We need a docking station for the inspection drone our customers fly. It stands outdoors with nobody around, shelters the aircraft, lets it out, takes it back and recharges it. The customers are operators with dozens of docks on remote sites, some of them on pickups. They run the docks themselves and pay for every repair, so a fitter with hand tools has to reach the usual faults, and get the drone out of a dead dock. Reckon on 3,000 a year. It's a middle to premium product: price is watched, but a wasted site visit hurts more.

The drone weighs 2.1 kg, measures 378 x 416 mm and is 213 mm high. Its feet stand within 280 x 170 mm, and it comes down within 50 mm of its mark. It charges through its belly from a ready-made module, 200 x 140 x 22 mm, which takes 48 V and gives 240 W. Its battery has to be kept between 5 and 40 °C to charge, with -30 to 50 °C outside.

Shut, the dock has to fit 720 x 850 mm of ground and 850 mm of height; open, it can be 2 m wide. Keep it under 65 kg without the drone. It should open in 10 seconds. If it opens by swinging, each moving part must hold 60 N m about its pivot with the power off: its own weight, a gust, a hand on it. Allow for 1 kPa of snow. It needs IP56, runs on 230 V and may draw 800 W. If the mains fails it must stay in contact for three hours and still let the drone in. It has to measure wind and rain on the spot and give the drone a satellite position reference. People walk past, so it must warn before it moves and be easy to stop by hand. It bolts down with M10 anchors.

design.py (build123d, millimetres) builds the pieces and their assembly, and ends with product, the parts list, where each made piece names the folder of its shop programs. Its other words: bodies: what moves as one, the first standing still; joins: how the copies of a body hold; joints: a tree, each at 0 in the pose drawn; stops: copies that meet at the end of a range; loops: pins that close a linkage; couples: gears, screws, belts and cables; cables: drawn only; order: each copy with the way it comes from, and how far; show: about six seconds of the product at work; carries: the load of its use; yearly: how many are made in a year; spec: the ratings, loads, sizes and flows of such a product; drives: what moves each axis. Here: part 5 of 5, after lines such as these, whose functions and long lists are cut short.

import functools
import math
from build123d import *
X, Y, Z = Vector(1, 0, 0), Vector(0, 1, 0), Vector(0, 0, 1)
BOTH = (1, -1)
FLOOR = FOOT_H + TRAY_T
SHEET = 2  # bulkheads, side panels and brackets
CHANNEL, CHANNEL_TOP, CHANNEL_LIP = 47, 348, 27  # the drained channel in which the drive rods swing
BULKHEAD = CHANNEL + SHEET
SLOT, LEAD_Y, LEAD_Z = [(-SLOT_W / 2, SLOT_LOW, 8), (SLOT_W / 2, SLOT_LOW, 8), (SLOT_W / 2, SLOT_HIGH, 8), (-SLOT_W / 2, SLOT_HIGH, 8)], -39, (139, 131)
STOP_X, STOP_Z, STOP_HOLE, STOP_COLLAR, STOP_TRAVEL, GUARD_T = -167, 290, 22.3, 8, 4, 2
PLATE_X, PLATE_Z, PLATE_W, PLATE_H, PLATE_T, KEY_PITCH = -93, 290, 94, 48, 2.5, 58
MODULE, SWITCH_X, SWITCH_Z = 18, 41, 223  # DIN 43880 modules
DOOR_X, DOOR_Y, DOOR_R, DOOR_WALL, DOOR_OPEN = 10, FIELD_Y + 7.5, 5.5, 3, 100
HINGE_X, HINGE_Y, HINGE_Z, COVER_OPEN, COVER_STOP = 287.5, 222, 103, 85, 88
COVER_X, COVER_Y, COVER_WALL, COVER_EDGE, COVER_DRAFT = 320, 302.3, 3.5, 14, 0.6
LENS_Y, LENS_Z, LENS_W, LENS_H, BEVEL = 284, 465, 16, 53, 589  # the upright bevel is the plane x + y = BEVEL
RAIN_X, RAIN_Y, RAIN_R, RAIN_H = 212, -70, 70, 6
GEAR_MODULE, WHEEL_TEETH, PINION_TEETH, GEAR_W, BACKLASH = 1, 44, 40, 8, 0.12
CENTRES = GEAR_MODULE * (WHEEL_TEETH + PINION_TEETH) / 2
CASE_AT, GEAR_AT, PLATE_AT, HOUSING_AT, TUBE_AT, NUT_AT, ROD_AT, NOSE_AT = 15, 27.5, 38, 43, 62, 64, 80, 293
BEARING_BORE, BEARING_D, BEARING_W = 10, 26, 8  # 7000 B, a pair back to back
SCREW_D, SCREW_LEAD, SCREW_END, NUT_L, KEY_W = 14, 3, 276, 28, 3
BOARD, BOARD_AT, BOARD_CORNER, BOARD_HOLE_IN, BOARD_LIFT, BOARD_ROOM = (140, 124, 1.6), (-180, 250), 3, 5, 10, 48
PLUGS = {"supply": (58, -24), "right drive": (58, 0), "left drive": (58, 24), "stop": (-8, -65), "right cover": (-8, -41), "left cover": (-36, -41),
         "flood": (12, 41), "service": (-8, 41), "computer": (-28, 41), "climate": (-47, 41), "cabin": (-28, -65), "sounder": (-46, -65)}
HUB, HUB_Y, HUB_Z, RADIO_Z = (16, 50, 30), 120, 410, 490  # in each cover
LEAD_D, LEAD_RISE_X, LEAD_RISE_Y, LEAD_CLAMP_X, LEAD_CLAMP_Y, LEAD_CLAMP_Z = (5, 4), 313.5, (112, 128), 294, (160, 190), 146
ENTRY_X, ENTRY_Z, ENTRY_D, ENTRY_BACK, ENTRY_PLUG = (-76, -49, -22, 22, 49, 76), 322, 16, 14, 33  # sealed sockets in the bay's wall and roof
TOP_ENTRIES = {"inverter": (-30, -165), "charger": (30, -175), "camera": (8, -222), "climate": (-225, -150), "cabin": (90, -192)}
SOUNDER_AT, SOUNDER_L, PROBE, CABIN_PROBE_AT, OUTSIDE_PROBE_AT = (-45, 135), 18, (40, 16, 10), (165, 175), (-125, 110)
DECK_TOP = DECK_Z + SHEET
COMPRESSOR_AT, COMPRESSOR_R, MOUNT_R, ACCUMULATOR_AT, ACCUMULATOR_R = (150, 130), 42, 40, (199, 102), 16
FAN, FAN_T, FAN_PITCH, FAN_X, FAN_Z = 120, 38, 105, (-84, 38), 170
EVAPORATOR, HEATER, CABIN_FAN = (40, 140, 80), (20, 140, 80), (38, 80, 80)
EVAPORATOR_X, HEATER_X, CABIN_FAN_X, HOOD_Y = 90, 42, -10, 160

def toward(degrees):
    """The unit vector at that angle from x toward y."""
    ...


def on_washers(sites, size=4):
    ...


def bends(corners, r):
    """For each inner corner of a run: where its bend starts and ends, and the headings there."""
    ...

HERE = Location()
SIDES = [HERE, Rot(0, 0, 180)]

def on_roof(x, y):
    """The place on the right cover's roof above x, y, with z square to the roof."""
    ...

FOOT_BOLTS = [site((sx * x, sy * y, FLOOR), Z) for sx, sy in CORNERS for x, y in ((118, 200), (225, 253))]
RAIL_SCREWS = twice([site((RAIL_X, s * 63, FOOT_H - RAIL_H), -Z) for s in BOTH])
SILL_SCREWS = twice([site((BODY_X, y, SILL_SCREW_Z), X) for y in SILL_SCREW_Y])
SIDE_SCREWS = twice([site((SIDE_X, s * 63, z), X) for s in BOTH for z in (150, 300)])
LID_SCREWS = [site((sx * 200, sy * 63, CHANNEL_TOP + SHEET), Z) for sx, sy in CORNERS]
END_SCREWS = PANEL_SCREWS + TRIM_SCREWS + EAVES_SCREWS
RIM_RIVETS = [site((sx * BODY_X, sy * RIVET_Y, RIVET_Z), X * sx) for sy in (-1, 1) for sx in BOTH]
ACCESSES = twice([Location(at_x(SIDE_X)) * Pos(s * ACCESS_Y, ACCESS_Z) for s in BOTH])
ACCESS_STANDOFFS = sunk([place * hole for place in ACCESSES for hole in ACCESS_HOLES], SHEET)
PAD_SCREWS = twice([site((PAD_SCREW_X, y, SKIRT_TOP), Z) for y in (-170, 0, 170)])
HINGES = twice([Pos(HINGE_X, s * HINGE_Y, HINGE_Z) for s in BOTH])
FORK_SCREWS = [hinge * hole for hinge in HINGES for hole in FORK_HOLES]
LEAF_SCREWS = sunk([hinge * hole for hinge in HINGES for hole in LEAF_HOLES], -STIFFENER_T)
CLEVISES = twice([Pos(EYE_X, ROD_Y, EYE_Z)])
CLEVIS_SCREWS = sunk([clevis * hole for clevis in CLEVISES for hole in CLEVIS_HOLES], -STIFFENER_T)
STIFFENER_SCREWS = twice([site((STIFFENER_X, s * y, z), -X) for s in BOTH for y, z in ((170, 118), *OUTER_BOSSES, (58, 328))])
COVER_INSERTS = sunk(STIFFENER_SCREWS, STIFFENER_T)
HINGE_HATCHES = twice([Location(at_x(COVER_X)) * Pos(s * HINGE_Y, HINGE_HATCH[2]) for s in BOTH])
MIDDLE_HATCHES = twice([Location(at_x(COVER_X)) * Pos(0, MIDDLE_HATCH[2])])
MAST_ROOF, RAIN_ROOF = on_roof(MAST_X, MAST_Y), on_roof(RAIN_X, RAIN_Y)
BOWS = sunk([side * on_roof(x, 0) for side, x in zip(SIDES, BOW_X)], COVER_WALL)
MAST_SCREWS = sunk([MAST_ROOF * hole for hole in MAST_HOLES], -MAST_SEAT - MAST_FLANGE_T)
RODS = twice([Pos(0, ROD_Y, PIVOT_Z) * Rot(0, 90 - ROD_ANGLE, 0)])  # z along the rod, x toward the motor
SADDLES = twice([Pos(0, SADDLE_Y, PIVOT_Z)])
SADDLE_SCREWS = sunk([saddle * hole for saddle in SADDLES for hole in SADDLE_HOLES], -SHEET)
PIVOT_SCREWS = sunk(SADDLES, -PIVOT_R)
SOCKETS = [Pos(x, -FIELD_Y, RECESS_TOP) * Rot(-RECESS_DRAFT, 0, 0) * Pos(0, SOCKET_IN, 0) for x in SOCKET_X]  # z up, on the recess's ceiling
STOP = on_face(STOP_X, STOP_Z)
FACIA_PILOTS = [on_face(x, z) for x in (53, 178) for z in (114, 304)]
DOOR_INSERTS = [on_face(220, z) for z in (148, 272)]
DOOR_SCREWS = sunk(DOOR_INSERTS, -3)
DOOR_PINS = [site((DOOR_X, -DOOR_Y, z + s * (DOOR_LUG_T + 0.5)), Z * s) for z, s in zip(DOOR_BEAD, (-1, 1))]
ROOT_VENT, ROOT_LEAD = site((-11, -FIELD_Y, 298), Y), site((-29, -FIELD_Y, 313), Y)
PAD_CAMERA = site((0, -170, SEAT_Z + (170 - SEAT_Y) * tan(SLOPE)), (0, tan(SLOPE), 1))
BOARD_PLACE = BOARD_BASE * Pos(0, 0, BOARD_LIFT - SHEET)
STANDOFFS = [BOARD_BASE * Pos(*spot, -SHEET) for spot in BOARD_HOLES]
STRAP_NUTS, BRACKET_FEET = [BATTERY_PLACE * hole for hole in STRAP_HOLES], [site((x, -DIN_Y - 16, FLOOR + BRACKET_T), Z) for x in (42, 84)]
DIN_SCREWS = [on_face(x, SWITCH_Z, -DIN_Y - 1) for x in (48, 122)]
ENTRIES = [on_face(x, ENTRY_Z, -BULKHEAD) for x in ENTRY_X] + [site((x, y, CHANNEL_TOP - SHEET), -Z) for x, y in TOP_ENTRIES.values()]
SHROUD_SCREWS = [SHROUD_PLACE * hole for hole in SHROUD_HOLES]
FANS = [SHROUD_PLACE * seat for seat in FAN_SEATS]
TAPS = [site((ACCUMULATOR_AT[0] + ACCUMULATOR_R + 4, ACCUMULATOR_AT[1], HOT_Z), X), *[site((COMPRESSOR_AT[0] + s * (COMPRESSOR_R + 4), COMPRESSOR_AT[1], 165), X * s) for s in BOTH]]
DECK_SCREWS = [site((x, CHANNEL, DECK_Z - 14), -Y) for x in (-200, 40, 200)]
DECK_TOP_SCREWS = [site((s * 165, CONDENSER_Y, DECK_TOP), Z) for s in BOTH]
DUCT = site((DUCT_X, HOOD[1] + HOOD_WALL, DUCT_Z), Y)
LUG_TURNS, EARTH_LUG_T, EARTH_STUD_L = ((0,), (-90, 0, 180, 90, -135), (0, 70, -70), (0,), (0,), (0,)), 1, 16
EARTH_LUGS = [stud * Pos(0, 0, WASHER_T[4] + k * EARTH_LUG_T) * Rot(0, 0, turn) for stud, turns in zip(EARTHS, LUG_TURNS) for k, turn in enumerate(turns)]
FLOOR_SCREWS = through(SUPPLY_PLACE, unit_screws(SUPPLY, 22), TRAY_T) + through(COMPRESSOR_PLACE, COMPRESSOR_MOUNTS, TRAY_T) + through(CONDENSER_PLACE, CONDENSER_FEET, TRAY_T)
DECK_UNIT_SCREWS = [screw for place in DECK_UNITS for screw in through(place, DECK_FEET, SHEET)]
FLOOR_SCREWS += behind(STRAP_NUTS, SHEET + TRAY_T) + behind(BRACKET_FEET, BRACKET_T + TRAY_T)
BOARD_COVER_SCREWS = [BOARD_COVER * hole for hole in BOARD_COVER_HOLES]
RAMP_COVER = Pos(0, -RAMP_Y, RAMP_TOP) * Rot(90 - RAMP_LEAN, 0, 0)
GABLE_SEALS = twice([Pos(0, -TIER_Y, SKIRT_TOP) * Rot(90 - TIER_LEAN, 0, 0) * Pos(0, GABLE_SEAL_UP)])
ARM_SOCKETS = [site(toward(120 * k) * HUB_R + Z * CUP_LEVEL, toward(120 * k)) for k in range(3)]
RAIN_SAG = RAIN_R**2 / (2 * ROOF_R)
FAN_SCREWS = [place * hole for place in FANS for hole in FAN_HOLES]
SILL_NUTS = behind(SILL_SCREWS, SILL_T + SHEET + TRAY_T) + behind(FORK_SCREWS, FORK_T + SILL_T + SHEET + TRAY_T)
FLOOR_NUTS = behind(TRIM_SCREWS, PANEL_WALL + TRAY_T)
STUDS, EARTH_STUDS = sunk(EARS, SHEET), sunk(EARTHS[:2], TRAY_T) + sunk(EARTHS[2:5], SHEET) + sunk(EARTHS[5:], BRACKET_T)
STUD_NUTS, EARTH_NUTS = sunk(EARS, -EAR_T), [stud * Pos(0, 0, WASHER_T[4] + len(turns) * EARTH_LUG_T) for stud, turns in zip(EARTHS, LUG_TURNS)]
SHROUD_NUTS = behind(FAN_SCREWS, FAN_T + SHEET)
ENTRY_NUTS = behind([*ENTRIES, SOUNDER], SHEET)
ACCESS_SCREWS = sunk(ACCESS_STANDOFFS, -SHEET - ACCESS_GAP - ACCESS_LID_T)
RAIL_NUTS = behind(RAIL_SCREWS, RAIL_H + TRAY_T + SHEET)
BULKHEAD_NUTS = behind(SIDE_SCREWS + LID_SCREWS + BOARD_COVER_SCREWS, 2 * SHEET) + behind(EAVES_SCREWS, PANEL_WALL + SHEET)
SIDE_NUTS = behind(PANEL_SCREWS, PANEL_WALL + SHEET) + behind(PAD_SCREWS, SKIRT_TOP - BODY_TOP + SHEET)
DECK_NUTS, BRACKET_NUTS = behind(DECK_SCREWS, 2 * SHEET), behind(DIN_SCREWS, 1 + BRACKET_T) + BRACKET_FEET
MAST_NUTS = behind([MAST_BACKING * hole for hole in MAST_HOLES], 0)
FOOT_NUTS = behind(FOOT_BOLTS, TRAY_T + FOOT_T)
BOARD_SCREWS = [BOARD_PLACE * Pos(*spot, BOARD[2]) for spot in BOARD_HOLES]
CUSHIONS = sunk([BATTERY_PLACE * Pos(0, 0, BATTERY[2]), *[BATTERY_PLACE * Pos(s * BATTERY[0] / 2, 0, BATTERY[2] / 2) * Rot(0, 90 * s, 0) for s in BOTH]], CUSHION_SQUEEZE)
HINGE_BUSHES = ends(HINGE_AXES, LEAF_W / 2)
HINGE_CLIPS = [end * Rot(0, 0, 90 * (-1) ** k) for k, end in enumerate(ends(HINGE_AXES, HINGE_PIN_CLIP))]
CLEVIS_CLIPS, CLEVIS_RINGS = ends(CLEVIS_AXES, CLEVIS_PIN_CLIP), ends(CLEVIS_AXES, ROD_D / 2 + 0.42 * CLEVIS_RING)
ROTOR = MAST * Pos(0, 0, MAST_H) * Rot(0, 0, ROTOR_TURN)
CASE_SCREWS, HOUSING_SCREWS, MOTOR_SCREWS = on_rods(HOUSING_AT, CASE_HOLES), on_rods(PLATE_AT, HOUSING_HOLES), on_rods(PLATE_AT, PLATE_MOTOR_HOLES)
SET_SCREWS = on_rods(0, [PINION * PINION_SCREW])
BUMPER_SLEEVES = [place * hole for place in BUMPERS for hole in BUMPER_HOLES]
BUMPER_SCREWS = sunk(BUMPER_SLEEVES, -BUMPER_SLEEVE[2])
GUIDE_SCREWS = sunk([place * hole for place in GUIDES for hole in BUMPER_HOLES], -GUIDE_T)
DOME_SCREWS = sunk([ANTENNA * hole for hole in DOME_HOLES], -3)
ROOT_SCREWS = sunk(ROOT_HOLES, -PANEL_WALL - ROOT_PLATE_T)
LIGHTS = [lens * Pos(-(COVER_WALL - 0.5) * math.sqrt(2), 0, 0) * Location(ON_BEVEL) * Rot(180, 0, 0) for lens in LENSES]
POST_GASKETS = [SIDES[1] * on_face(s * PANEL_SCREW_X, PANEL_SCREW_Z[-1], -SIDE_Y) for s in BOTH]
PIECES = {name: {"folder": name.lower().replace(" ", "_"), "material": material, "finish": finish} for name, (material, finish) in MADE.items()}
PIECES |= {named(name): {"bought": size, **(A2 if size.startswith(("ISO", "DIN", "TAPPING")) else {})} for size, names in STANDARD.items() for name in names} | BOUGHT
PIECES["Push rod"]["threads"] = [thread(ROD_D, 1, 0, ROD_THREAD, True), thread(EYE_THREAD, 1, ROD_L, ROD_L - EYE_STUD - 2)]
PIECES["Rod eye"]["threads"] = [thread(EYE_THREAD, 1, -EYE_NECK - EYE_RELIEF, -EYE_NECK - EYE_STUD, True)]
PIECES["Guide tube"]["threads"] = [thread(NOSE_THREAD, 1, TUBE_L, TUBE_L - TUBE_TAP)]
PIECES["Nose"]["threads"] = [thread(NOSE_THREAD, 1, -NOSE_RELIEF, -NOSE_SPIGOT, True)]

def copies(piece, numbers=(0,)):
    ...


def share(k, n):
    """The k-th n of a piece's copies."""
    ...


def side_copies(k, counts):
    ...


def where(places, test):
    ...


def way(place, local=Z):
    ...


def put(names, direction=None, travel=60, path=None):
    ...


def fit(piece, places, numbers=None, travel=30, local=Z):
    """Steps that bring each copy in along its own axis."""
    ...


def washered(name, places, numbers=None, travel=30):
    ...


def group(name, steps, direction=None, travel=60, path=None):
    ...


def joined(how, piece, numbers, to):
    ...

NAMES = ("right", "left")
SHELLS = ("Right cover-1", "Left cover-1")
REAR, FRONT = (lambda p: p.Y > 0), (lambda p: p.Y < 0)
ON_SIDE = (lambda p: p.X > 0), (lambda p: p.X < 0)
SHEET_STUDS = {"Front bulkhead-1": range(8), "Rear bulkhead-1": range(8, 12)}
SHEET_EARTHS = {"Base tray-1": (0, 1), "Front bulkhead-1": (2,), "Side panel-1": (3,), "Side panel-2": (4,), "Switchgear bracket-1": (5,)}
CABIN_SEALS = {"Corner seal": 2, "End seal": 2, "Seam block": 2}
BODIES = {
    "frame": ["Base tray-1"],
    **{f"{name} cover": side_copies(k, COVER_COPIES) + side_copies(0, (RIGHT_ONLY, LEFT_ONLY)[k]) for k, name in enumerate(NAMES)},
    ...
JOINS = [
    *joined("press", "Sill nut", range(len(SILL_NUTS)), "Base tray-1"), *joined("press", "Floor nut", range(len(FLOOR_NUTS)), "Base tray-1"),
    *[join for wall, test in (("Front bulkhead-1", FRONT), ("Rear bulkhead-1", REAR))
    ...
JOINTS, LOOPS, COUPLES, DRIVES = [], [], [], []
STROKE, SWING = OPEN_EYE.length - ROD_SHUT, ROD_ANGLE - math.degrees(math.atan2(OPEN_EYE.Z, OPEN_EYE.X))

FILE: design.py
for k, (name, side, rod) in enumerate(zip(NAMES, SIDES, RODS)):
    n, across, along = k + 1, way(side, Y), way(rod)
    JOINS += [
        [f"Edge grommet-{n}", f"Side panel-{n}", "glue"], *joined("press", "Side nut", where(SIDE_NUTS, ON_SIDE[k]), f"Side panel-{n}"), *joined("press", "Cover insert", share(k, 8), SHELLS[k]),
        *[[copy, SHELLS[k], "glue"] for copy in side_copies(k, {"Liner": 1, "Mirrored liner": 1, "Roof bow": 1, "Light lens": 2, "Radio antenna": 2, "Cover hub": 1})],
        *[[copy, SHELLS[k], "snap"] for copy in side_copies(k, {"Hinge hatch": 2, "Middle hatch": 1})],
        [f"Pivot bush-{n}", f"Gear case-{n}", "press"], [f"Eye bush-{n}", f"Rod eye-{n}", "press"], [f"Guide tube-{n}", f"Bearing housing-{n}", "glue"],
        *joined("press", "Access standoff", share(k, 8), f"Side panel-{n}"), *joined("glue", "Access gasket", share(k, 2), f"Side panel-{n}"),
        *[[copy, f"Stiffener-{n}", "glue"] for copy in side_copies(k, {"Stiffener seal": 1, "Lead clamp": 1})],
        *joined("clamp", "Limit switch", share(k, 2), f"Guide tube-{n}"), [f"Rod wiper-{n}", f"Nose-{n}", "press"],
        *joined("press", "Rim rivet", where(RIM_RIVETS, ON_SIDE[k]), f"Side panel-{n}"), *joined("glue", "Post gasket", where(POST_GASKETS, ON_SIDE[k]), f"Side panel-{n}"),
        *[[f"{seal}-{2 * k + m + 1}", f"{liner}-{n}", "glue"] for seal in CABIN_SEALS for m, liner in enumerate(("Liner", "Mirrored liner"))],
    ]
    # A drive weighs on its pivot with 1.9 N m. Without its cover, the friction bush keeps it where it stands, and the two squeezed rings keep the clevis upright.
    JOINTS += [
        {"name": f"{name} cover", "type": "hinge", "on": "frame", "moves": f"{name} cover", "at": list((side * Pos(HINGE_X, 0, HINGE_Z)).position), "axis": across, "range": [0, COVER_OPEN]},
        {"name": f"{name} drive", "type": "hinge", "on": "frame", "moves": f"{name} drive", "at": list(rod.position), "axis": across, "range": [0, round(SWING + 0.05, 1)],
         "holds_by": [f"Pivot bush-{n}", "Pivot shaft-1"]},
        {"name": f"{name} rod", "type": "slide", "on": f"{name} drive", "moves": f"{name} rod", "at": list((rod * Pos(0, 0, NOSE_AT)).position), "axis": along, "range": [0, round(STROKE + 0.05, 1)]},
        {"name": f"{name} screw", "type": "hinge", "on": f"{name} drive", "moves": f"{name} screw", "at": list((rod * Pos(0, 0, HOUSING_AT + BEARING_W)).position), "axis": along},
        {"name": f"{name} motor", "type": "hinge", "on": f"{name} drive", "moves": f"{name} motor", "at": list((rod * Pos(CENTRES, 0, HOUSING_AT)).position), "axis": along},
    ]
    LOOPS += [{"between": [f"{name} rod", f"{name} cover"], "at": list(CLEVISES[k].position), "axis": across}]
    COUPLES += [
        {"follows": f"{name} screw", "drive": f"{name} rod", "ratio": -360 / SCREW_LEAD, "between": [f"Lead screw-{n}", f"Screw nut-{n}"], "unit": True},
        {"follows": f"{name} motor", "drive": f"{name} screw", "ratio": -WHEEL_TEETH / PINION_TEETH, "between": [f"Motor pinion-{n}", f"Screw wheel-{n}"]},
    ]
    # The ratings are those at that least lever. Near the shut end it is four times as long: there the board lowers the current to 40 N m to open and 30 N m to shut, which with the cover's weight is 61 N at the seam
    # and 124 N at the skirt, and reverses when the encoder's count falls behind. The sounder and the corner lights warn before and during each move
    DRIVES += [{"joint": f"{name} cover", "by": [f"Gear motor-{n}", f"Motor shaft-{n}"], "rated": 35, "peak": 65, "speed": 10, "brake": True}]

# The door's screws come right out, each with its washer; the open door swings freely, as far as the antenna's arm.
DOOR_SCREW_TURNS = 13
JOINTS += [
    {"name": "wind rotor", "type": "hinge", "on": "right cover", "moves": "wind rotor", "at": list(ROTOR.position), "axis": list(Z), "holds_by": "load"},
    *[{"name": name, "type": "screw", "on": "frame", "moves": name, "at": list(place.position), "axis": list(-Y), "pitch": 0.7, "range": [0, 360 * DOOR_SCREW_TURNS], "comes_out": True}
      for name, place in zip(("lower door screw", "upper door screw"), DOOR_SCREWS)],
    {"name": "door", "type": "hinge", "on": "frame", "moves": "door", "at": [DOOR_X, -DOOR_Y, SWITCH_Z], "axis": list(-Z), "range": [0, DOOR_OPEN], "holds_by": "hand",
     "after": {name: 360 * DOOR_SCREW_TURNS for name in ("lower door screw", "upper door screw")}},
    {"name": "stop button", "type": "slide", "on": "frame", "moves": "stop button", "at": list(STOP.position), "axis": list(Y), "range": [0, STOP_TRAVEL], "holds_by": ["Stop switch-1", "Stop button-1"]},
]


def rod_steps(k):
    n, rod = k + 1, RODS[k]
    out, back, across = way(rod), way(rod, -Z), way(rod, Y)
    return [
        *put(f"Bearing housing-{n}"),
        *[step for m in share(k, 2)[::-1] for step in put(copies("Thrust bearing outer ring", [m]) + copies("Thrust bearing inner ring", [m]), back, 30)],
        *put([f"Lead screw-{n}", f"Screw nut-{n}"], out), *put(f"Key-{n}", way(rod, X), 30), *put(f"Gear plate-{n}", back, 40), *fit("Housing screw", HOUSING_SCREWS, share(k, 4)),
        *put(f"Screw wheel-{n}", back, 40), *put(copies("Lock nut", [k]), back, 20), *put([f"Gear motor-{n}", f"Motor shaft-{n}"], out, 40), *fit("Motor screw", MOTOR_SCREWS, share(k, 4)),
        *put(f"Motor pinion-{n}", back, 30), *fit("Set screw", SET_SCREWS, [k]),
        *group(f"gear case {n}", put(f"Gear case-{n}") + put(f"Pivot bush-{n}", across, 30), back, 40), *fit("Case screw", CASE_SCREWS, share(k, 4)), *put(f"Breather-{n + 1}", out, 20),
        *put(f"Push rod-{n}", out, 220), *put(f"Guide tube-{n}", out, 260), *[step for copy in copies("Limit switch", share(k, 2)) for step in put(copy, out, 240)],
        *group(f"nose {n}", put(f"Nose-{n}") + put(f"Rod seal-{n}", out, 15) + put(f"Rod wiper-{n}", out, 15), out, 30),
        *group(f"rod eye {n}", put(f"Rod eye-{n}") + put(f"Eye bush-{n}", across, 30), out, 30),
        *put(f"Clevis-{n}", way(SIDES[k], X), 40), *put(copies("Clevis ring", share(k, 2)), way(rod, -X), 30), *put(f"Clevis pin-{n}", across, 50), *fit("Clevis clip", CLEVIS_CLIPS, share(k, 2), 30, -X),
    ]


def hinge_steps(k):
    leaf = put(f"Hinge leaf-{k + 1}") + fit("Hinge bush", HINGE_BUSHES, share(k, 2))
    return put(f"Hinge fork-{k + 1}") + group(f"hinge leaf {k + 1}", leaf, way(HINGES[k], X), 30) + put(f"Hinge pin-{k + 1}", Y, 60) + fit("Hinge clip", HINGE_CLIPS, share(k, 2), 30, -X)


def wind_gauge_steps():
    rings = lambda k: copies("Wind bearing outer ring", [k]) + copies("Wind bearing inner ring", [k])
    washers = [step for k in range(3) for step in put(f"Mast washer-{k + 1}", path=[Vector(way(MAST_ROOF)) * 5, toward(120 * k) * 50])]
    # The upper bearing is pressed onto the bare shaft. The lower one follows inside the mast, pushed by its inner ring, while an anvil backs the shaft's free top.
    spindle = group("wind spindle", put("Wind shaft-1") + put(rings(0), -Z, 30), Z, 40)
    return [*put("Mast-1"), *washers, *spindle, *put(rings(1), -Z, 90), *put("Wind magnet-1", -Z, 90), *put("Wind sensor-1", -Z, 90),
            *put(["Mast camera-1", "Mast lamp-1"], -X, 30), *put("Rotor cap-1", Z, 50), *fit("Wind cup", [ROTOR * socket for socket in ARM_SOCKETS])]


def cover_steps(k):
    side = SIDES[k]
    inward = way(side, -X)
    steps = put(SHELLS[k]) + fit("Cover insert", COVER_INSERTS, share(k, 8)) + put(side_copies(k, {"Radio antenna": 2, "Cover hub": 1}), inward, 30)
    steps += fit("Roof bow", BOWS, [k], local=-Z)
    for m in share(k, 2):
        steps += group(f"light {m + 1}", put(f"Light lens-{m + 1}") + fit("Corner light", LIGHTS, [m]), way(side, X), 40)
    stiffener = put(f"Stiffener-{k + 1}") + put(f"Stiffener seal-{k + 1}", Z, 15) + put(f"Lead clamp-{k + 1}", inward, 30)
    stiffener += [step for m in share(k, 2) for step in group(f"hinge {m + 1}", hinge_steps(m), inward, 40)] + fit("Leaf screw", LEAF_SCREWS, share(k, 4))
    steps += group(f"stiffener {k + 1}", stiffener, inward, 40) + fit("Stiffener screw", STIFFENER_SCREWS, share(k, 8))
    plate, screw, screws = (("Blade bumper", "Bumper screw", BUMPER_SCREWS), ("Blade guide", "Guide screw", GUIDE_SCREWS))[k]
    for m, (liner, s) in enumerate((("Liner", 1), ("Mirrored liner", -1))):
        off_wall = way(side, Y * s)
        sleeves = [] if k else fit("Bumper sleeve", BUMPER_SLEEVES, share(m, 2))
        steps += group(f"liner {k + 1}.{m + 1}", put(f"{liner}-{k + 1}") + put(f"{plate}-{m + 1}", off_wall, 30) + sleeves + fit(screw, screws, share(m, 2)), path=[Vector(off_wall) * 1, Vector(inward) * 380])
        steps += [step for strip in (("Rim liner",), ("Seam tongue", "Seam lip"))[k] for step in put(f"{strip}-{m + 1}", off_wall, 10)]
        steps += [step for seal, start in zip(CABIN_SEALS, (inward, off_wall, off_wall)) for step in put(f"{seal}-{2 * k + m + 1}", Vector(start) + Vector(off_wall) * 0.2, 45)]
    if k:
        return steps + put("Roof gutter-1", -Z, 25) + put(copies("Seam corner", range(2)), inward, 40)
    up = way(MAST_ROOF)
    steps += group("rain gauge", put("Rain plate-1") + put("Rain sensor-1", way(RAIN_ROOF, -Z), 15), way(RAIN_ROOF), 30)
    steps += group("mast backing", put("Mast backing-1") + fit("Mast nut", MAST_NUTS), way(MAST_ROOF, -Z), 30)
    return steps + put("Mast gasket-1", up, 30) + group("wind gauge", wind_gauge_steps(), up, 30) + fit("Mast screw", MAST_SCREWS, travel=17)


def stud_steps(sheet):
    return fit("Stud", STUDS, SHEET_STUDS.get(sheet, ()), local=-Z) + fit("Earth stud", EARTH_STUDS, SHEET_EARTHS.get(sheet, ()), local=-Z)


def earth_steps(sheet, path):
    studs, stud_of_lug = SHEET_EARTHS[sheet], [k for k, turns in enumerate(LUG_TURNS) for _ in turns]
    lugs = copies("Earth lug", [k for k, stud in enumerate(stud_of_lug) if stud in studs])
    return [step for copy in copies("Earth washer", studs) + lugs + copies("Earth nut", studs) for step in put(copy, path=path)]


def bulkhead_steps(name, test):
    saddle = put(copies("Pivot saddle", where(SADDLES, test)), Y if test is FRONT else -Y, 30) + fit("Saddle screw", SADDLE_SCREWS, where(SADDLE_SCREWS, test))
    return put(name) + fit("Rail nut", RAIL_NUTS, where(RAIL_NUTS, test)) + fit("Bulkhead nut", BULKHEAD_NUTS, where(BULKHEAD_NUTS, test)) + stud_steps(name) + saddle


def through_front(lift, shift):
    """The way of what stands on the bay's floor: over the foot bolts, then over the tray's edge."""
    return [Z * lift, -Y * 20, Z * (36 - lift) + X * shift, -Y * 240]


def side_steps(k):
    name = f"Side panel-{k + 1}"
    return put(name) + fit("Side nut", SIDE_NUTS, where(SIDE_NUTS, ON_SIDE[k])) + fit("Access standoff", ACCESS_STANDOFFS, share(k, 8), 15, -Z) + stud_steps(name) + earth_steps(name, [Vector(way(SIDES[k], -X)) * 40])


def front_panel_steps():
    down = Vector(way(SOCKETS[0], -Z))
    plate = put("Service plate-1") + put(copies("Service key", range(2)) + ["Status lamp-1"], Y, 20)
    antenna = put("Antenna bracket-1") + put("Breather-1", -Y, 15) + put("Lead bush-2", path=[-Y * 10, -Z * 30])
    antenna += put(["Lead bush-1", "Satellite antenna-1", "Antenna seal-1"], Z, 30) + put("Antenna dome-1", Z, 30) + fit("Dome screw", DOME_SCREWS)
    return [
        *put("Front panel-1"), *fit("Door insert", DOOR_INSERTS), *put(["Mains socket-1", "Network socket-1", "Network socket-2"], path=[down * 30, -Y * 70]),
        *put(copies("Socket nut", range(3)), path=[-down * 25, Y * 70]), *put("Stop guard-1", -Y), *put(["Stop switch-1", "Stop button-1"], -Y, 90), *put("Stop nut-1", Y, 70),
        *group("service plate", plate, -Y, 30), *put(copies("Service screw", range(2)), -Y, 30),
        *group("antenna", antenna, -Y, 30), *put("Antenna backing-1", Y), *put("Lead bush-3", Y), *washered("Antenna", ROOT_SCREWS),
    ]


ORDER = [
    *put("Base tray-1"), *fit("Sill nut", SILL_NUTS), *fit("Floor nut", FLOOR_NUTS), *stud_steps("Base tray-1"), *earth_steps("Base tray-1", [Z * 60]),
    *group("compressor", put("Compressor-1") + fit("Service valve", TAPS[:2]) + fit("Pressure switch", TAPS[2:]), Z), *washered("Floor", FLOOR_SCREWS, range(4, 7)), *put("Outside air sensor-1", Z),
    *put(copies("Foot", range(2)) + copies("Mirrored foot", range(2)) + copies("Base rail", range(2)), -Z), *fit("Foot washer", FOOT_BOLTS, travel=260), *fit("Foot bolt", FOOT_BOLTS, travel=260),
    *put(copies("Foot nut", range(0, 8, 2)), -Z, 70), *[step for s, test in zip(BOTH, ON_SIDE) for step in put(copies("Foot nut", where(FOOT_NUTS, test)[1::2]), path=[-Z * 20, X * 80 * s])],
    *group("condenser", [
        *put("Condenser-1"), *group("shroud", put("Fan shroud-1") + fit("Shroud nut", SHROUD_NUTS), -Y), *fit("Shroud screw", SHROUD_SCREWS),
        *put(copies("Condenser fan", range(2)), -Y), *fit("Fan screw", FAN_SCREWS, travel=60)], Z, 200), *washered("Floor", FLOOR_SCREWS, (7, 8), 70),
    *group("rear bulkhead", bulkhead_steps("Rear bulkhead-1", REAR) + put("Inverter-1", Y) + fit("Stud nut", STUD_NUTS, range(8, 12)), Z, 300),
    *fit("Rail screw", RAIL_SCREWS, where(RAIL_SCREWS, REAR)),
    *group("deck", [
        *put("Cooling deck-1"), *fit("Deck nut", DECK_NUTS), *put(["Grommet-1", "Evaporator-1", "Cabin heater-1", "Cabin fan-1", "Cabin sensor-1"], Z),
        *fit("Unit screw", DECK_UNIT_SCREWS), *put("Deck mat-1", -Z, 40)], path=[Z * 8, Y * 30, Z * 150]),
    *fit("Deck screw", DECK_SCREWS + DECK_TOP_SCREWS),
    # When its last ring is crimped, the circuit is leak-tested, evacuated and charged through the two service valves.
    *put(copies("Pipe ring", (0, 1, 2, 4)) + copies("Suction ring", range(2)), X, 20), *put("Filter drier-1", path=[X * 14, Z * 30, X * 80]), *put("Pipe ring-4", X, 20),
    *put("Discharge pipe-1", path=[X * 12, Z * 28.5, X * 180]), *put("Liquid pipe-1", X, 190), *put("Suction pipe-1", X, 190), *put("Air hood-1", Z, 120), *put("Drain hose-1", -Z, 220),
    *group("front bulkhead", [
        *bulkhead_steps("Front bulkhead-1", FRONT), *fit("Standoff", STANDOFFS, local=-Z), *put(copies("Entry socket", range(len(ENTRY_X))), path=[-Y * 25, -Z * 30, -Y * 220]),
        *fit("Entry socket", ENTRIES, range(len(ENTRY_X), len(ENTRIES)), 300), *put("Sounder-1", -Y, 260), *fit("Entry nut", ENTRY_NUTS), *put("Bay vent-1", Z),
        *put("Backup converter-1", -Y, 260), *put("Computer-1", path=[-Y * 45, -Z * 10, -Y * 220]), *fit("Stud nut", STUD_NUTS, range(8), 260),
        *put("Control board-1", -Y, 260), *fit("Board screw", BOARD_SCREWS, travel=260)], Z, 300),
    *fit("Rail screw", RAIL_SCREWS, where(RAIL_SCREWS, FRONT)),
    # Both drives are pushed onto their shaft on the bench, set to the shut angle, and lowered into the saddles as one.
    *group("drives", [
        *put("Pivot shaft-1"), *[step for k, name in enumerate(NAMES) for step in group(f"{name} drive rod", rod_steps(k), way(SIDES[k], Y), 90)],
        *fit("Pivot spacer", SIDES, travel=50, local=Y)], Z, 260),
    *fit("Pivot screw", PIVOT_SCREWS, travel=200), *put(copies("Entry plug", range(6)), path=[Y * 10, Z * 60]), *put(copies("Entry plug", range(6, len(ENTRIES))), Z),
    *group("cross duct", put("Cross duct-1") + put("Duct filter-1", -Y, 30) + put("Duct fan-1", Y, 40), -Y, 380), *put("Channel lid-1", Z), *fit("Lid screw", LID_SCREWS),
    *[step for k, side in enumerate(SIDES) for step in group(f"side panel {k + 1}", side_steps(k), way(side, X), 80)],
    *[step for k, s in enumerate(BOTH) for step in put(f"Edge grommet-{k + 1}", path=[(Y + Z) * 8, X * 20 * s])],
    *fit("Side screw", SIDE_SCREWS), *fit("Sill", SIDES, local=X), *fit("Sill screw", SILL_SCREWS),
    # The bay is sealed and inspected while its floor is empty; then the harness is plugged, and what stands on the floor goes in through the front.
    {"put": ["Seam sealant-1"], "in_place": "poured"}, *earth_steps("Front bulkhead-1", [-Y * 20, (Z - X) * 15, -Y * 240]),
    *put("Board cover-1", path=[-Y * 70, X * 30 - Z * 20, -Y * 200]), *fit("Board cover screw", BOARD_COVER_SCREWS),
    *group("battery", put("Battery-1") + group("battery strap", put("Battery strap-1") + fit("Strap nut", STRAP_NUTS) + fit("Battery cushion", CUSHIONS, travel=20, local=-Z), Z, 120), path=through_front(7, 30)),
    *put("Power supply-1", path=through_front(10, 0)), *washered("Floor", FLOOR_SCREWS, range(4), 70), *put("Flood sensor-1", path=[Z * 40, -Y * 80]),
    *group("switchgear", [
        *put("Switchgear bracket-1"), *fit("Bracket nut", BRACKET_NUTS), *stud_steps("Switchgear bracket-1"), *earth_steps("Switchgear bracket-1", [-Y * 40]),
        *put("DIN rail-1", -Y, 30), *fit("DIN rail screw", DIN_SCREWS),
        *[step for module in ("Mains breaker-1", "Surge protector-1", "Battery switch-1") for step in put(module, -X, 140)]], path=[Z * 36, -Y * 120]),
    *washered("Floor", FLOOR_SCREWS, range(9, 13), 70), *fit("Access gasket", ACCESSES), *fit("Access lid", ACCESSES), *fit("Access screw", ACCESS_SCREWS),
    *put("Panel gasket-1", -Y), *fit("Post gasket", POST_GASKETS), *group("front panel", front_panel_steps(), -Y, 90), *put("Rear panel-1", Y), *washered("Panel", END_SCREWS),
    *fit("Rim rivet", RIM_RIVETS), *put("Trim strip-1", -Y, 30),
    *group("facia", put("Facia-1") + put("Service port-1", -Y) + put("Service port nut-1", Y, 40), -Y), *fit("Facia screw", FACIA_PILOTS),
    *put("Door gasket-1", -Y, 30), *put("Door-1", -Y, 30), *fit("Door pin", DOOR_PINS, travel=15), *washered("Door", DOOR_SCREWS), *put("Pad gasket-1", Z),
    *group("landing pad", [
        *put("Landing pad-1"), *put("Charger-1", -Z), *put(copies("Charger screw", range(4)), -Z), *fit("Pad camera", [PAD_CAMERA]),
        *fit("Rim seal", SIDES, local=X), *fit("Gable seal", GABLE_SEALS), *fit("Ramp cover", [RAMP_COVER])], Z, 120),
    *washered("Pad", PAD_SCREWS, travel=70),
    # Each cover comes with its hinges, whose forks show beneath its edge; the clevis's pilots enter the stiffener. Its two leads are plugged into the hub when it first stands open.
    *[step for k in (1, 0) for step in group(f"{NAMES[k]} cover", cover_steps(k), way(SIDES[k], X), 380)],
    *fit("Fork screw", FORK_SCREWS), *fit("Clevis screw", CLEVIS_SCREWS), *fit("Hinge hatch", HINGE_HATCHES), *fit("Middle hatch", MIDDLE_HATCHES),
    *put(["Mains plug-1", "Network plug-1", "Socket cap-1"], path=[Vector(way(SOCKETS[0], -Z)) * 16, -Y * 80]),
]


# Wiring, but for the two site cables.
# Mains   100 to 240 V, 8 A: inlet, breaker, then surge protector and power supply.
# Earth   from the inlet to a stud of its own in the tray; from the tray's second stud to supply, protector, antenna bracket, switchgear bracket and bulkhead, and from the bulkhead's stud to the side panels.
# 48 V    17 A from the power supply: inverter (compressor or heater, 6 A), charger (6 A), backup converter.
# 12 V    battery, through its switch, to the backup converter; 25 A. Without mains only the 24 V rail stays up: 4 hours at 30 W.
# 24 V    15 A from the backup converter to the control board. Its branch fuses: each motor 6.3 A, brakes 1 A, computer 2 A, all else 4 A.
# Stop    each of the button's two closed contacts feeds the coil (17 mA) of one of two 16 A relays in series, which cut motors and brakes.
#         The controller reads both channels; the second relay closes only while it enables a drive, onto capacitors that a resistor has charged.
# Motors  24 V, 6.2 A peak each. Each has a reversing relay, a chopper and a brake switch on the board. Its drive lead has two cores of 1.5 mm2,
#         and eight of 0.34 for brake, encoder and both limit switches. The sounder is on while a drive is enabled.
# Covers  one lead from the board (24 V for lights, lamp and seam heater; 5 V and signals for wind and rain) and one from the
#         computer (antennas, mast camera) to each cover's hub. Both twist along the hinge line.
# Fans    24 V, by the climate lead to the inverter's terminals, on two switches of the board: cabin and duct fan (0.4 A) run to heat and to cool,
#         the condenser's (0.7 A) only with the compressor. That lead also starts compressor and heater; the pressure switch stops the inverter.
# Inputs  cabin sensor (in the return air) on the board's plug "cabin", outside air sensor on the climate lead's bus, service keys and flood sensor
#         on the board, which also reads the bay's temperature; pad camera, satellite antenna, network and service port on the computer.

BEND = 4  # radius of a cable's bends, in diameters
BROWN, BLUE, EARTH, RED, CORD = "#7a4a26 plastic", "#2c5fb8 plastic", "#8fb52e plastic", "#c0281e plastic", "black rubber"


def run(body, d, corners, place=HERE, bend=BEND):
    """Points and headings of a cable that is laid on one body, straight from corner to corner."""
    points = [(place * Pos(corner)).position for corner in corners]
    marks = [(points[0], (points[1] - points[0]).normalized())]
    marks += [mark for start, end, into, out in bends(points, bend * d) for mark in ((start, into), (end, out))]
    return [[body, [round(v, 2) for v in point], [round(v, 3) for v in head]] for point, head in [*marks, (points[-1], marks[-1][1])]]


def cable(d, *corners, finish=CORD, body="frame", place=HERE, then=(), bend=BEND):
    return {"d": d, "finish": finish, "through": run(body, d, corners, place, bend) + list(then)}


def from_board(name, rise):
    """A lead stands up from its plug, and turns under the board's cover."""
    return [(BOARD_PLACE * Pos(*PLUGS[name], BOARD[2] + lift)).position for lift in (0, rise)]


def hanging(socket, length, drop):
    return [(socket * Pos(0, 0, -length - lower)).position for lower in (0, drop)]


def under_roof_socket(name, low):
    return [(*TOP_ENTRIES[name], z) for z in (low, CHANNEL_TOP - SHEET - ENTRY_BACK)]


def from_roof_plug(name, high):
    return [(*TOP_ENTRIES[name], z) for z in (CHANNEL_TOP - SHEET + ENTRY_PLUG, high)]


SOCKET_BACK_Y, PLUG_END_Y = -BULKHEAD - ENTRY_BACK, ENTRY_PLUG - BULKHEAD
INLET_TAIL, SUPPLY_TAIL, SURGE_TAIL, ANTENNA_TAIL, LINK_TAIL, RAIL_TAIL, WALL_TAIL, RIGHT_TAIL, LEFT_TAIL, *SIDE_TAILS, BRACKET_TAIL = ((lug * Pos(12, 0, EARTH_LUG_T)).position for lug in EARTH_LUGS)
ROOT_EARTH, ROOT_WAY = (on_washers(ROOT_SCREWS, 5)[1] * Pos(0, 0, 1.1)).position, ROOT_LEAD.position
CABLES = [
    cable(9, *hanging(SOCKETS[0], 68, 21), (-195, -308, 95), (-228, -316, 62), (-322, -336, 6), (-365, -344, 4.5)),
    cable(9, *hanging(SOCKETS[1], 60, 24), (-165, -312, 102), (-256, -340, 44), (-318, -358, 5), (-360, -366, 4.5)),
    # Mains
    cable(2.8, (-202, -265, 231), (-202, -265, 336), (104, -250, 336), (104, -250, 264), finish=BROWN),
    cable(2.8, (-197, -269, 231), (-197, -269, 342), (122, -250, 342), (122, -250, 264), finish=BLUE),
    cable(2.8, (104, -256, 182), (104, -256, 162), (68, -256, 162), (68, -256, 182), finish=BROWN),
    cable(2.8, (122, -248, 182), (122, -248, 154), (86, -248, 154), (86, -248, 182), finish=BLUE),
    cable(2.8, (68, -240, 182), (68, -240, 134), (236, -232, 134), (236, -170, 85), (210, -170, 85), finish=BROWN),
    cable(2.8, (86, -234, 182), (86, -234, 142), (242, -226, 142), (242, -158, 85), (210, -158, 85), finish=BLUE),
    cable(2.8, (-197, -261, 231), (-197, -261, 330), (INLET_TAIL.X, INLET_TAIL.Y, 330), INLET_TAIL, finish=EARTH),
    cable(2.8, (210, -146, 85), (228, -146, 85), SUPPLY_TAIL + Z * 22, SUPPLY_TAIL, finish=EARTH),
    cable(2.8, (77, -236, 264), (77, -236, 284), (244, -205, 284), SURGE_TAIL + Z * 70, SURGE_TAIL, finish=EARTH),
    cable(2.8, ROOT_EARTH, ROOT_EARTH + Y * 54, (-11, -205, 326), (222, -208, 338), ANTENNA_TAIL + Z * 90, ANTENNA_TAIL, finish=EARTH),
    cable(2.8, LINK_TAIL, (LINK_TAIL.X, LINK_TAIL.Y, WALL_TAIL.Z), WALL_TAIL, finish=EARTH),
    cable(2.8, RIGHT_TAIL, RIGHT_TAIL - Y * 16, (256, -90, 122), (256, -255, 122), SIDE_TAILS[0] - X * 13, SIDE_TAILS[0], finish=EARTH),
    cable(2.8, LEFT_TAIL, LEFT_TAIL - Y * 16, (205, -68, 110), (-256, -68, 110), (-256, -255, 122), SIDE_TAILS[1] + X * 13, SIDE_TAILS[1], finish=EARTH),
    cable(2.8, BRACKET_TAIL, BRACKET_TAIL - Y * 16, BRACKET_TAIL + (45, -16, 0), (RAIL_TAIL.X, RAIL_TAIL.Y, BRACKET_TAIL.Z), RAIL_TAIL, finish=EARTH),
    # 48 V, 24 V and battery
    cable(6, (20, -95, 102), (20, -95, 140), (46, -68, 140), (75, -68, 140)),
    cable(6, *under_roof_socket("inverter", 102)),
    cable(6, *from_roof_plug("inverter", 404), (-206, -165, 404), (-206, 130, 404), (-206, 130, 160), (-206, 85, 160)),
    cable(6, *under_roof_socket("charger", 102)),
    cable(6, *from_roof_plug("charger", 404), (30, -140, 404), (30, -104, 364), (30, -70, 364)),
    cable(3.5, (-96, -166, 162), (-96, -166, 182), (5, -205, 165), (12, -240, 160), (50, -240, 160), (50, -240, 182), finish=RED),
    cable(3.5, (50, -240, 264), (50, -240, 284), (50, -150, 284), (100, -150, 150), (100, -84, 150), finish=RED),
    cable(3.5, (-96, -106, 162), (-96, -106, 180), (110, -128, 170), (110, -84, 170)),
    cable(6, *from_board("supply", 27), (-40, -86, 226), (25, -70, 180), (75, -70, 180)),
    # Control
    cable(5, *from_board("stop", 24), (-90, -83, 197), (-92, -200, 215), (STOP_X, -205, 240), (STOP_X, -205, STOP_Z), (STOP_X, -241, STOP_Z)),
    cable(4, *from_board("cabin", 30), (-70, -89, 185), (0, -135, 205), *under_roof_socket("cabin", 225)),
    cable(4, *from_roof_plug("cabin", 397), (195, -150, 397), (195, 110, 397), (*CABIN_PROBE_AT, 350), (*CABIN_PROBE_AT, DECK_TOP + PROBE[2])),
    cable(3, *from_board("sounder", 35), (-104, -94, 185), (-62, -100, 160), (SOUNDER_AT[0], -90, SOUNDER_AT[1]), (SOUNDER_AT[0], -BULKHEAD - SOUNDER_L, SOUNDER_AT[1])),
    cable(4, *from_board("computer", 31), (40, -90, 291), (62, -70, 291), (103, -70, 291)),
    cable(4, *from_board("service", 25), (-100, -84, 299), (-66, -100, 299), (-66, -215, 300), (PLATE_X, -245, PLATE_Z), (PLATE_X, -279, PLATE_Z)),
    *[cable(2, (PLATE_X + 4 * s, -279, PLATE_Z), (PLATE_X + 4 * s, -268, PLATE_Z), (PLATE_X + 29 * s, -268, PLATE_Z), (PLATE_X + 29 * s, -279, PLATE_Z)) for s in BOTH],
    cable(3, *from_board("flood", 19), (-84, -78, 283), (-76, -180, 240), (-50, -215, 150), (-45, -225, 100), (-45, -225, 69)),
    cable(5, (-139, -265, 231.2), (-139, -265, 256), (-139, -188, 256), (130, -146, 256), (130, -84, 256), finish=BLUE),
    cable(5, (-80, -265, 231.2), (-80, -265, 264), (-80, -196, 264), (145, -182, 264), (145, -84, 264), finish=BLUE),
    cable(4, (160, -249, 192), (160, -215, 192), (165, -150, 235), (165, -84, 235)),
    cable(1.8, (-20, -343, 342.5), (-20, -343, 352), (-29, -329, 352), (-29, -329, ROOT_WAY.Z), (-29, -215, ROOT_WAY.Z), (184, -150, 305), (184, -84, 305)),
    cable(4, (150, -84, 292), (150, -140, 292), *under_roof_socket("camera", 292)),
    cable(4, *from_roof_plug("camera", 400), *[(PAD_CAMERA * Pos(0, 0, -depth)).position for depth in (40, 18)]),
    # Air conditioner
    cable(4, *from_board("climate", 25), (-260, -84, 291), (-260, -150, 291), *under_roof_socket("climate", 291)),
    cable(4, *from_roof_plug("climate", 396), (-195, -40, 396), (-195, 130, 396), (-195, 130, 175), (-195, 85, 175)),
    cable(6, (-95, 70, 185), (-50, 70, 185), (60, 130, 200), (COMPRESSOR_AT[0] - COMPRESSOR_R, 130, 200)),
    cable(3, (-95, 70, 160), (-50, 70, 160), (50, 130, 165), (TAPS[2] * Pos(0, 0, 24)).position),
    cable(3, (*OUTSIDE_PROBE_AT, FLOOR + PROBE[2]), (*OUTSIDE_PROBE_AT, 120), (OUTSIDE_PROBE_AT[0], 85, 120)),
    *[cable(3, (start, 85, 190), (start, 105, 190), *[(place * Pos(-52, 52, FAN_T + lift)).position for lift in (20, 0)]) for start, place in zip((-162, -110), FANS)],
    cable(2.5, *[(DUCT * Pos(0, 0, lift)).position for lift in (0, 25)], (-50, 124, 264), (CABIN_FAN_X - CABIN_FAN[0] / 2, 124, 264)),
    cable(4, (-200, 85, 145), (-200, 136.5, 145), (-200, 136.5, 280), (-200, 258, 270), (HEATER_X, 258, 264), (HEATER_X, 230, 264)),
    cable(3, (-200, 85, 190), (-200, 123.5, 190), (-200, 123.5, 290), (-185, 251.5, 276), (-22, 251.5, 264), (-22, 200, 264)),
]
HUB_LOW, HUB_TOP = HUB_Z - HUB[2] / 2, HUB_Z + HUB[2] / 2


def up_the_cover(k, low, window):
    """A lead's way from the hinge line: through its clamp, the stiffener's window and the foam strip, to the hub."""
    return [*[(LEAD_CLAMP_X, LEAD_CLAMP_Y[k], z) for z in (low, 190)], (LEAD_RISE_X, window, 250), *[(LEAD_RISE_X, LEAD_RISE_Y[k], z) for z in (320, HUB_LOW)]]

for name, s, side, rod in zip(NAMES, BOTH, SIDES, RODS):
    cover, drive = f"{name} cover", f"{name} drive"
    here = lambda *corners: [(s * x, y, z) for x, y, z in corners]
    near, middle, far = (s * x for x in ENTRY_X[3:])
    plug_z = {key: from_board(f"{name} {key}", 0)[0].Z for key in ("drive", "cover")}
    beside = plug_z["cover"] + 5 - 5 * s  # the two covers' leads lie side by side, clear of the edge of the board's cover
    CABLES += [
        cable(6, *from_board(drive, 27), (-90, -86, plug_z["drive"]), (near, -112, plug_z["drive"]), (near, -112, ENTRY_Z), (near, SOCKET_BACK_Y, ENTRY_Z)),
        cable(8, (near, PLUG_END_Y, ENTRY_Z), (near, 10, ENTRY_Z), (near, 10, 284), (near, -35 * s, 250), (near, -35 * s, 191), (50 * s, -35 * s, 191), bend=3,
              then=run(drive, 8, [(-8, -40, 110), (CENTRES, -43, 164), (CENTRES, -16, 164)], rod, 3)),
        *[cable(2.5, (CENTRES, 16, z), (CENTRES, 28, z), (-18, 22, bend), (-18, 0, turn), (-18, 0, end), body=drive, place=rod) for z, bend, turn, end in ((161, 145, 120, 96), (167, 190, 215, 256))],
        cable(5, *from_board(cover, 33 - 2.5 * s), (-100, -89.1, beside), (middle, -112, beside), (middle, -112, ENTRY_Z), (middle, SOCKET_BACK_Y, ENTRY_Z)),
        cable(5, (middle, PLUG_END_Y, ENTRY_Z), (middle, 14, ENTRY_Z),
              *here((150, 14, 336), (200, -40, 338), (246, -40, 338), (246, LEAD_Y, LEAD_Z[0]), (HINGE_X, LEAD_Y, LEAD_Z[0]), (HINGE_X, -12, 117), (HINGE_X, 4, 121)), bend=3,
              then=run(cover, 5, here((289, 122, 123), *up_the_cover(0, 116, 140)))),
        cable(4, (110, -84, 311 + 9 * s), (110, -115 + 13 * s, 311 + 9 * s), (far, -115 + 13 * s, ENTRY_Z), (far, SOCKET_BACK_Y, ENTRY_Z)),
        cable(4, (far, PLUG_END_Y, ENTRY_Z), (far, 2, ENTRY_Z),
              *here((130, 2, ENTRY_Z), (175, -40, ENTRY_Z), (237, -40, ENTRY_Z), (237, LEAD_Y, LEAD_Z[1]), (HINGE_X, LEAD_Y, LEAD_Z[1]), (HINGE_X, -14, 109), (HINGE_X, 4, 113)),
              then=run(cover, 4, here((289, 152, 113), *up_the_cover(1, 106, 165)))),
        cable(1.8, *here((312, HUB_Y, HUB_TOP), (312, HUB_Y, HUB_TOP + 10), (315.4, HUB_Y, RADIO_Z - 40)), body=cover),
        cable(1.8, *here((304, 95, HUB_Z + 9), (304, -HUB_Y, HUB_Z + 9), (315.4, -HUB_Y, RADIO_Z - 40)), body=cover),
        *[cable(2.5, *here((304, HUB_Y + 25 * t, HUB_Z), (304, 245 * t, HUB_Z), (288, 271.3 * t, HUB_Z + 22), (288, 271.3 * t, LENS_Z), (298.6, 281.9 * t, LENS_Z)), body=cover) for t in BOTH],
    ]

# Lamp, camera and wind sensor in the mast; rain sensor; the self-regulating wire of 20 W under the gutter
UP_THE_MAST = ([(238, 44, 603), (238, 44, 672.4), (228, 44, 672.4)], [(233, 48, 597), (233, 48, 650), (232, 57, 672), (226, 53, 691)], [(238, 50, 603), (238, 50, 660), (241.6, 47, 680), (241.6, 47, 695.4)])
GUTTER_WIRE = [(-30, y, on_roof(30, y).position.Z - COVER_WALL - 8.6) for y in (250, 125, 0, -125, -250)]
CABLES += [
    *[cable(2.2, (306, 134 + 3 * k, HUB_TOP), (306, 134 + 3 * k, 574), (270, 86 + 4 * k, end[0][2]), *end, body="right cover") for k, end in enumerate(UP_THE_MAST)],
    cable(2.2, (306, 104, HUB_TOP), (306, 104, 574), (270, 20, 607), (RAIN_X, RAIN_Y, 607), (RAIN_ROOF * Pos(0, 0, RAIN_H - 3.42 - RAIN_SAG)).position, body="right cover"),
    cable(3, (-306, 136, HUB_TOP), (-306, 136, 574), (-265, 190, 599), (-60, 270, 603), (-30, 270, 615), *GUTTER_WIRE, finish=RED, body="left cover"),
]

product = {
    "name": "Automated drone docking station",
    "yearly": 3000,
    "pieces": PIECES,
    "bodies": BODIES,
    "joins": JOINS,
    "joints": JOINTS,
    "stops": [{"joint": "door", "at": DOOR_OPEN, "between": ["Door-1", "Antenna bracket-1"]}],
    "loops": LOOPS,
    "couples": COUPLES,
    "drives": DRIVES,
    "cables": CABLES,
    "order": ORDER,
    "show": [
        {"move": {"wind rotor": 720}, "seconds": 1, "steady": True},
        {"move": {"right cover": COVER_OPEN, "left cover": COVER_OPEN}, "seconds": 2.5},
        {"light": True, "seconds": 0.5},
        {"move": {"right cover": 0, "left cover": 0}, "seconds": 2.5},
    ],
    "carries": [{"on": ["Landing pad-1"], "newtons": 21}],
    # The cabin loses about 7 W/K, so the heater keeps it at 5 C in 30 degrees of frost with 250 W.
    "spec": {"size": [640, 745, 770], "grams": 55000, "volts": 230, "watts": 800, "ip": 56, "hot": {"Cabin heater-1": 90}, "use": "outdoor, vehicle", "celsius": [-30, 50],
             "loads": [{"joint": f"{name} cover", "newton_metres": 60} for name in NAMES]},
}
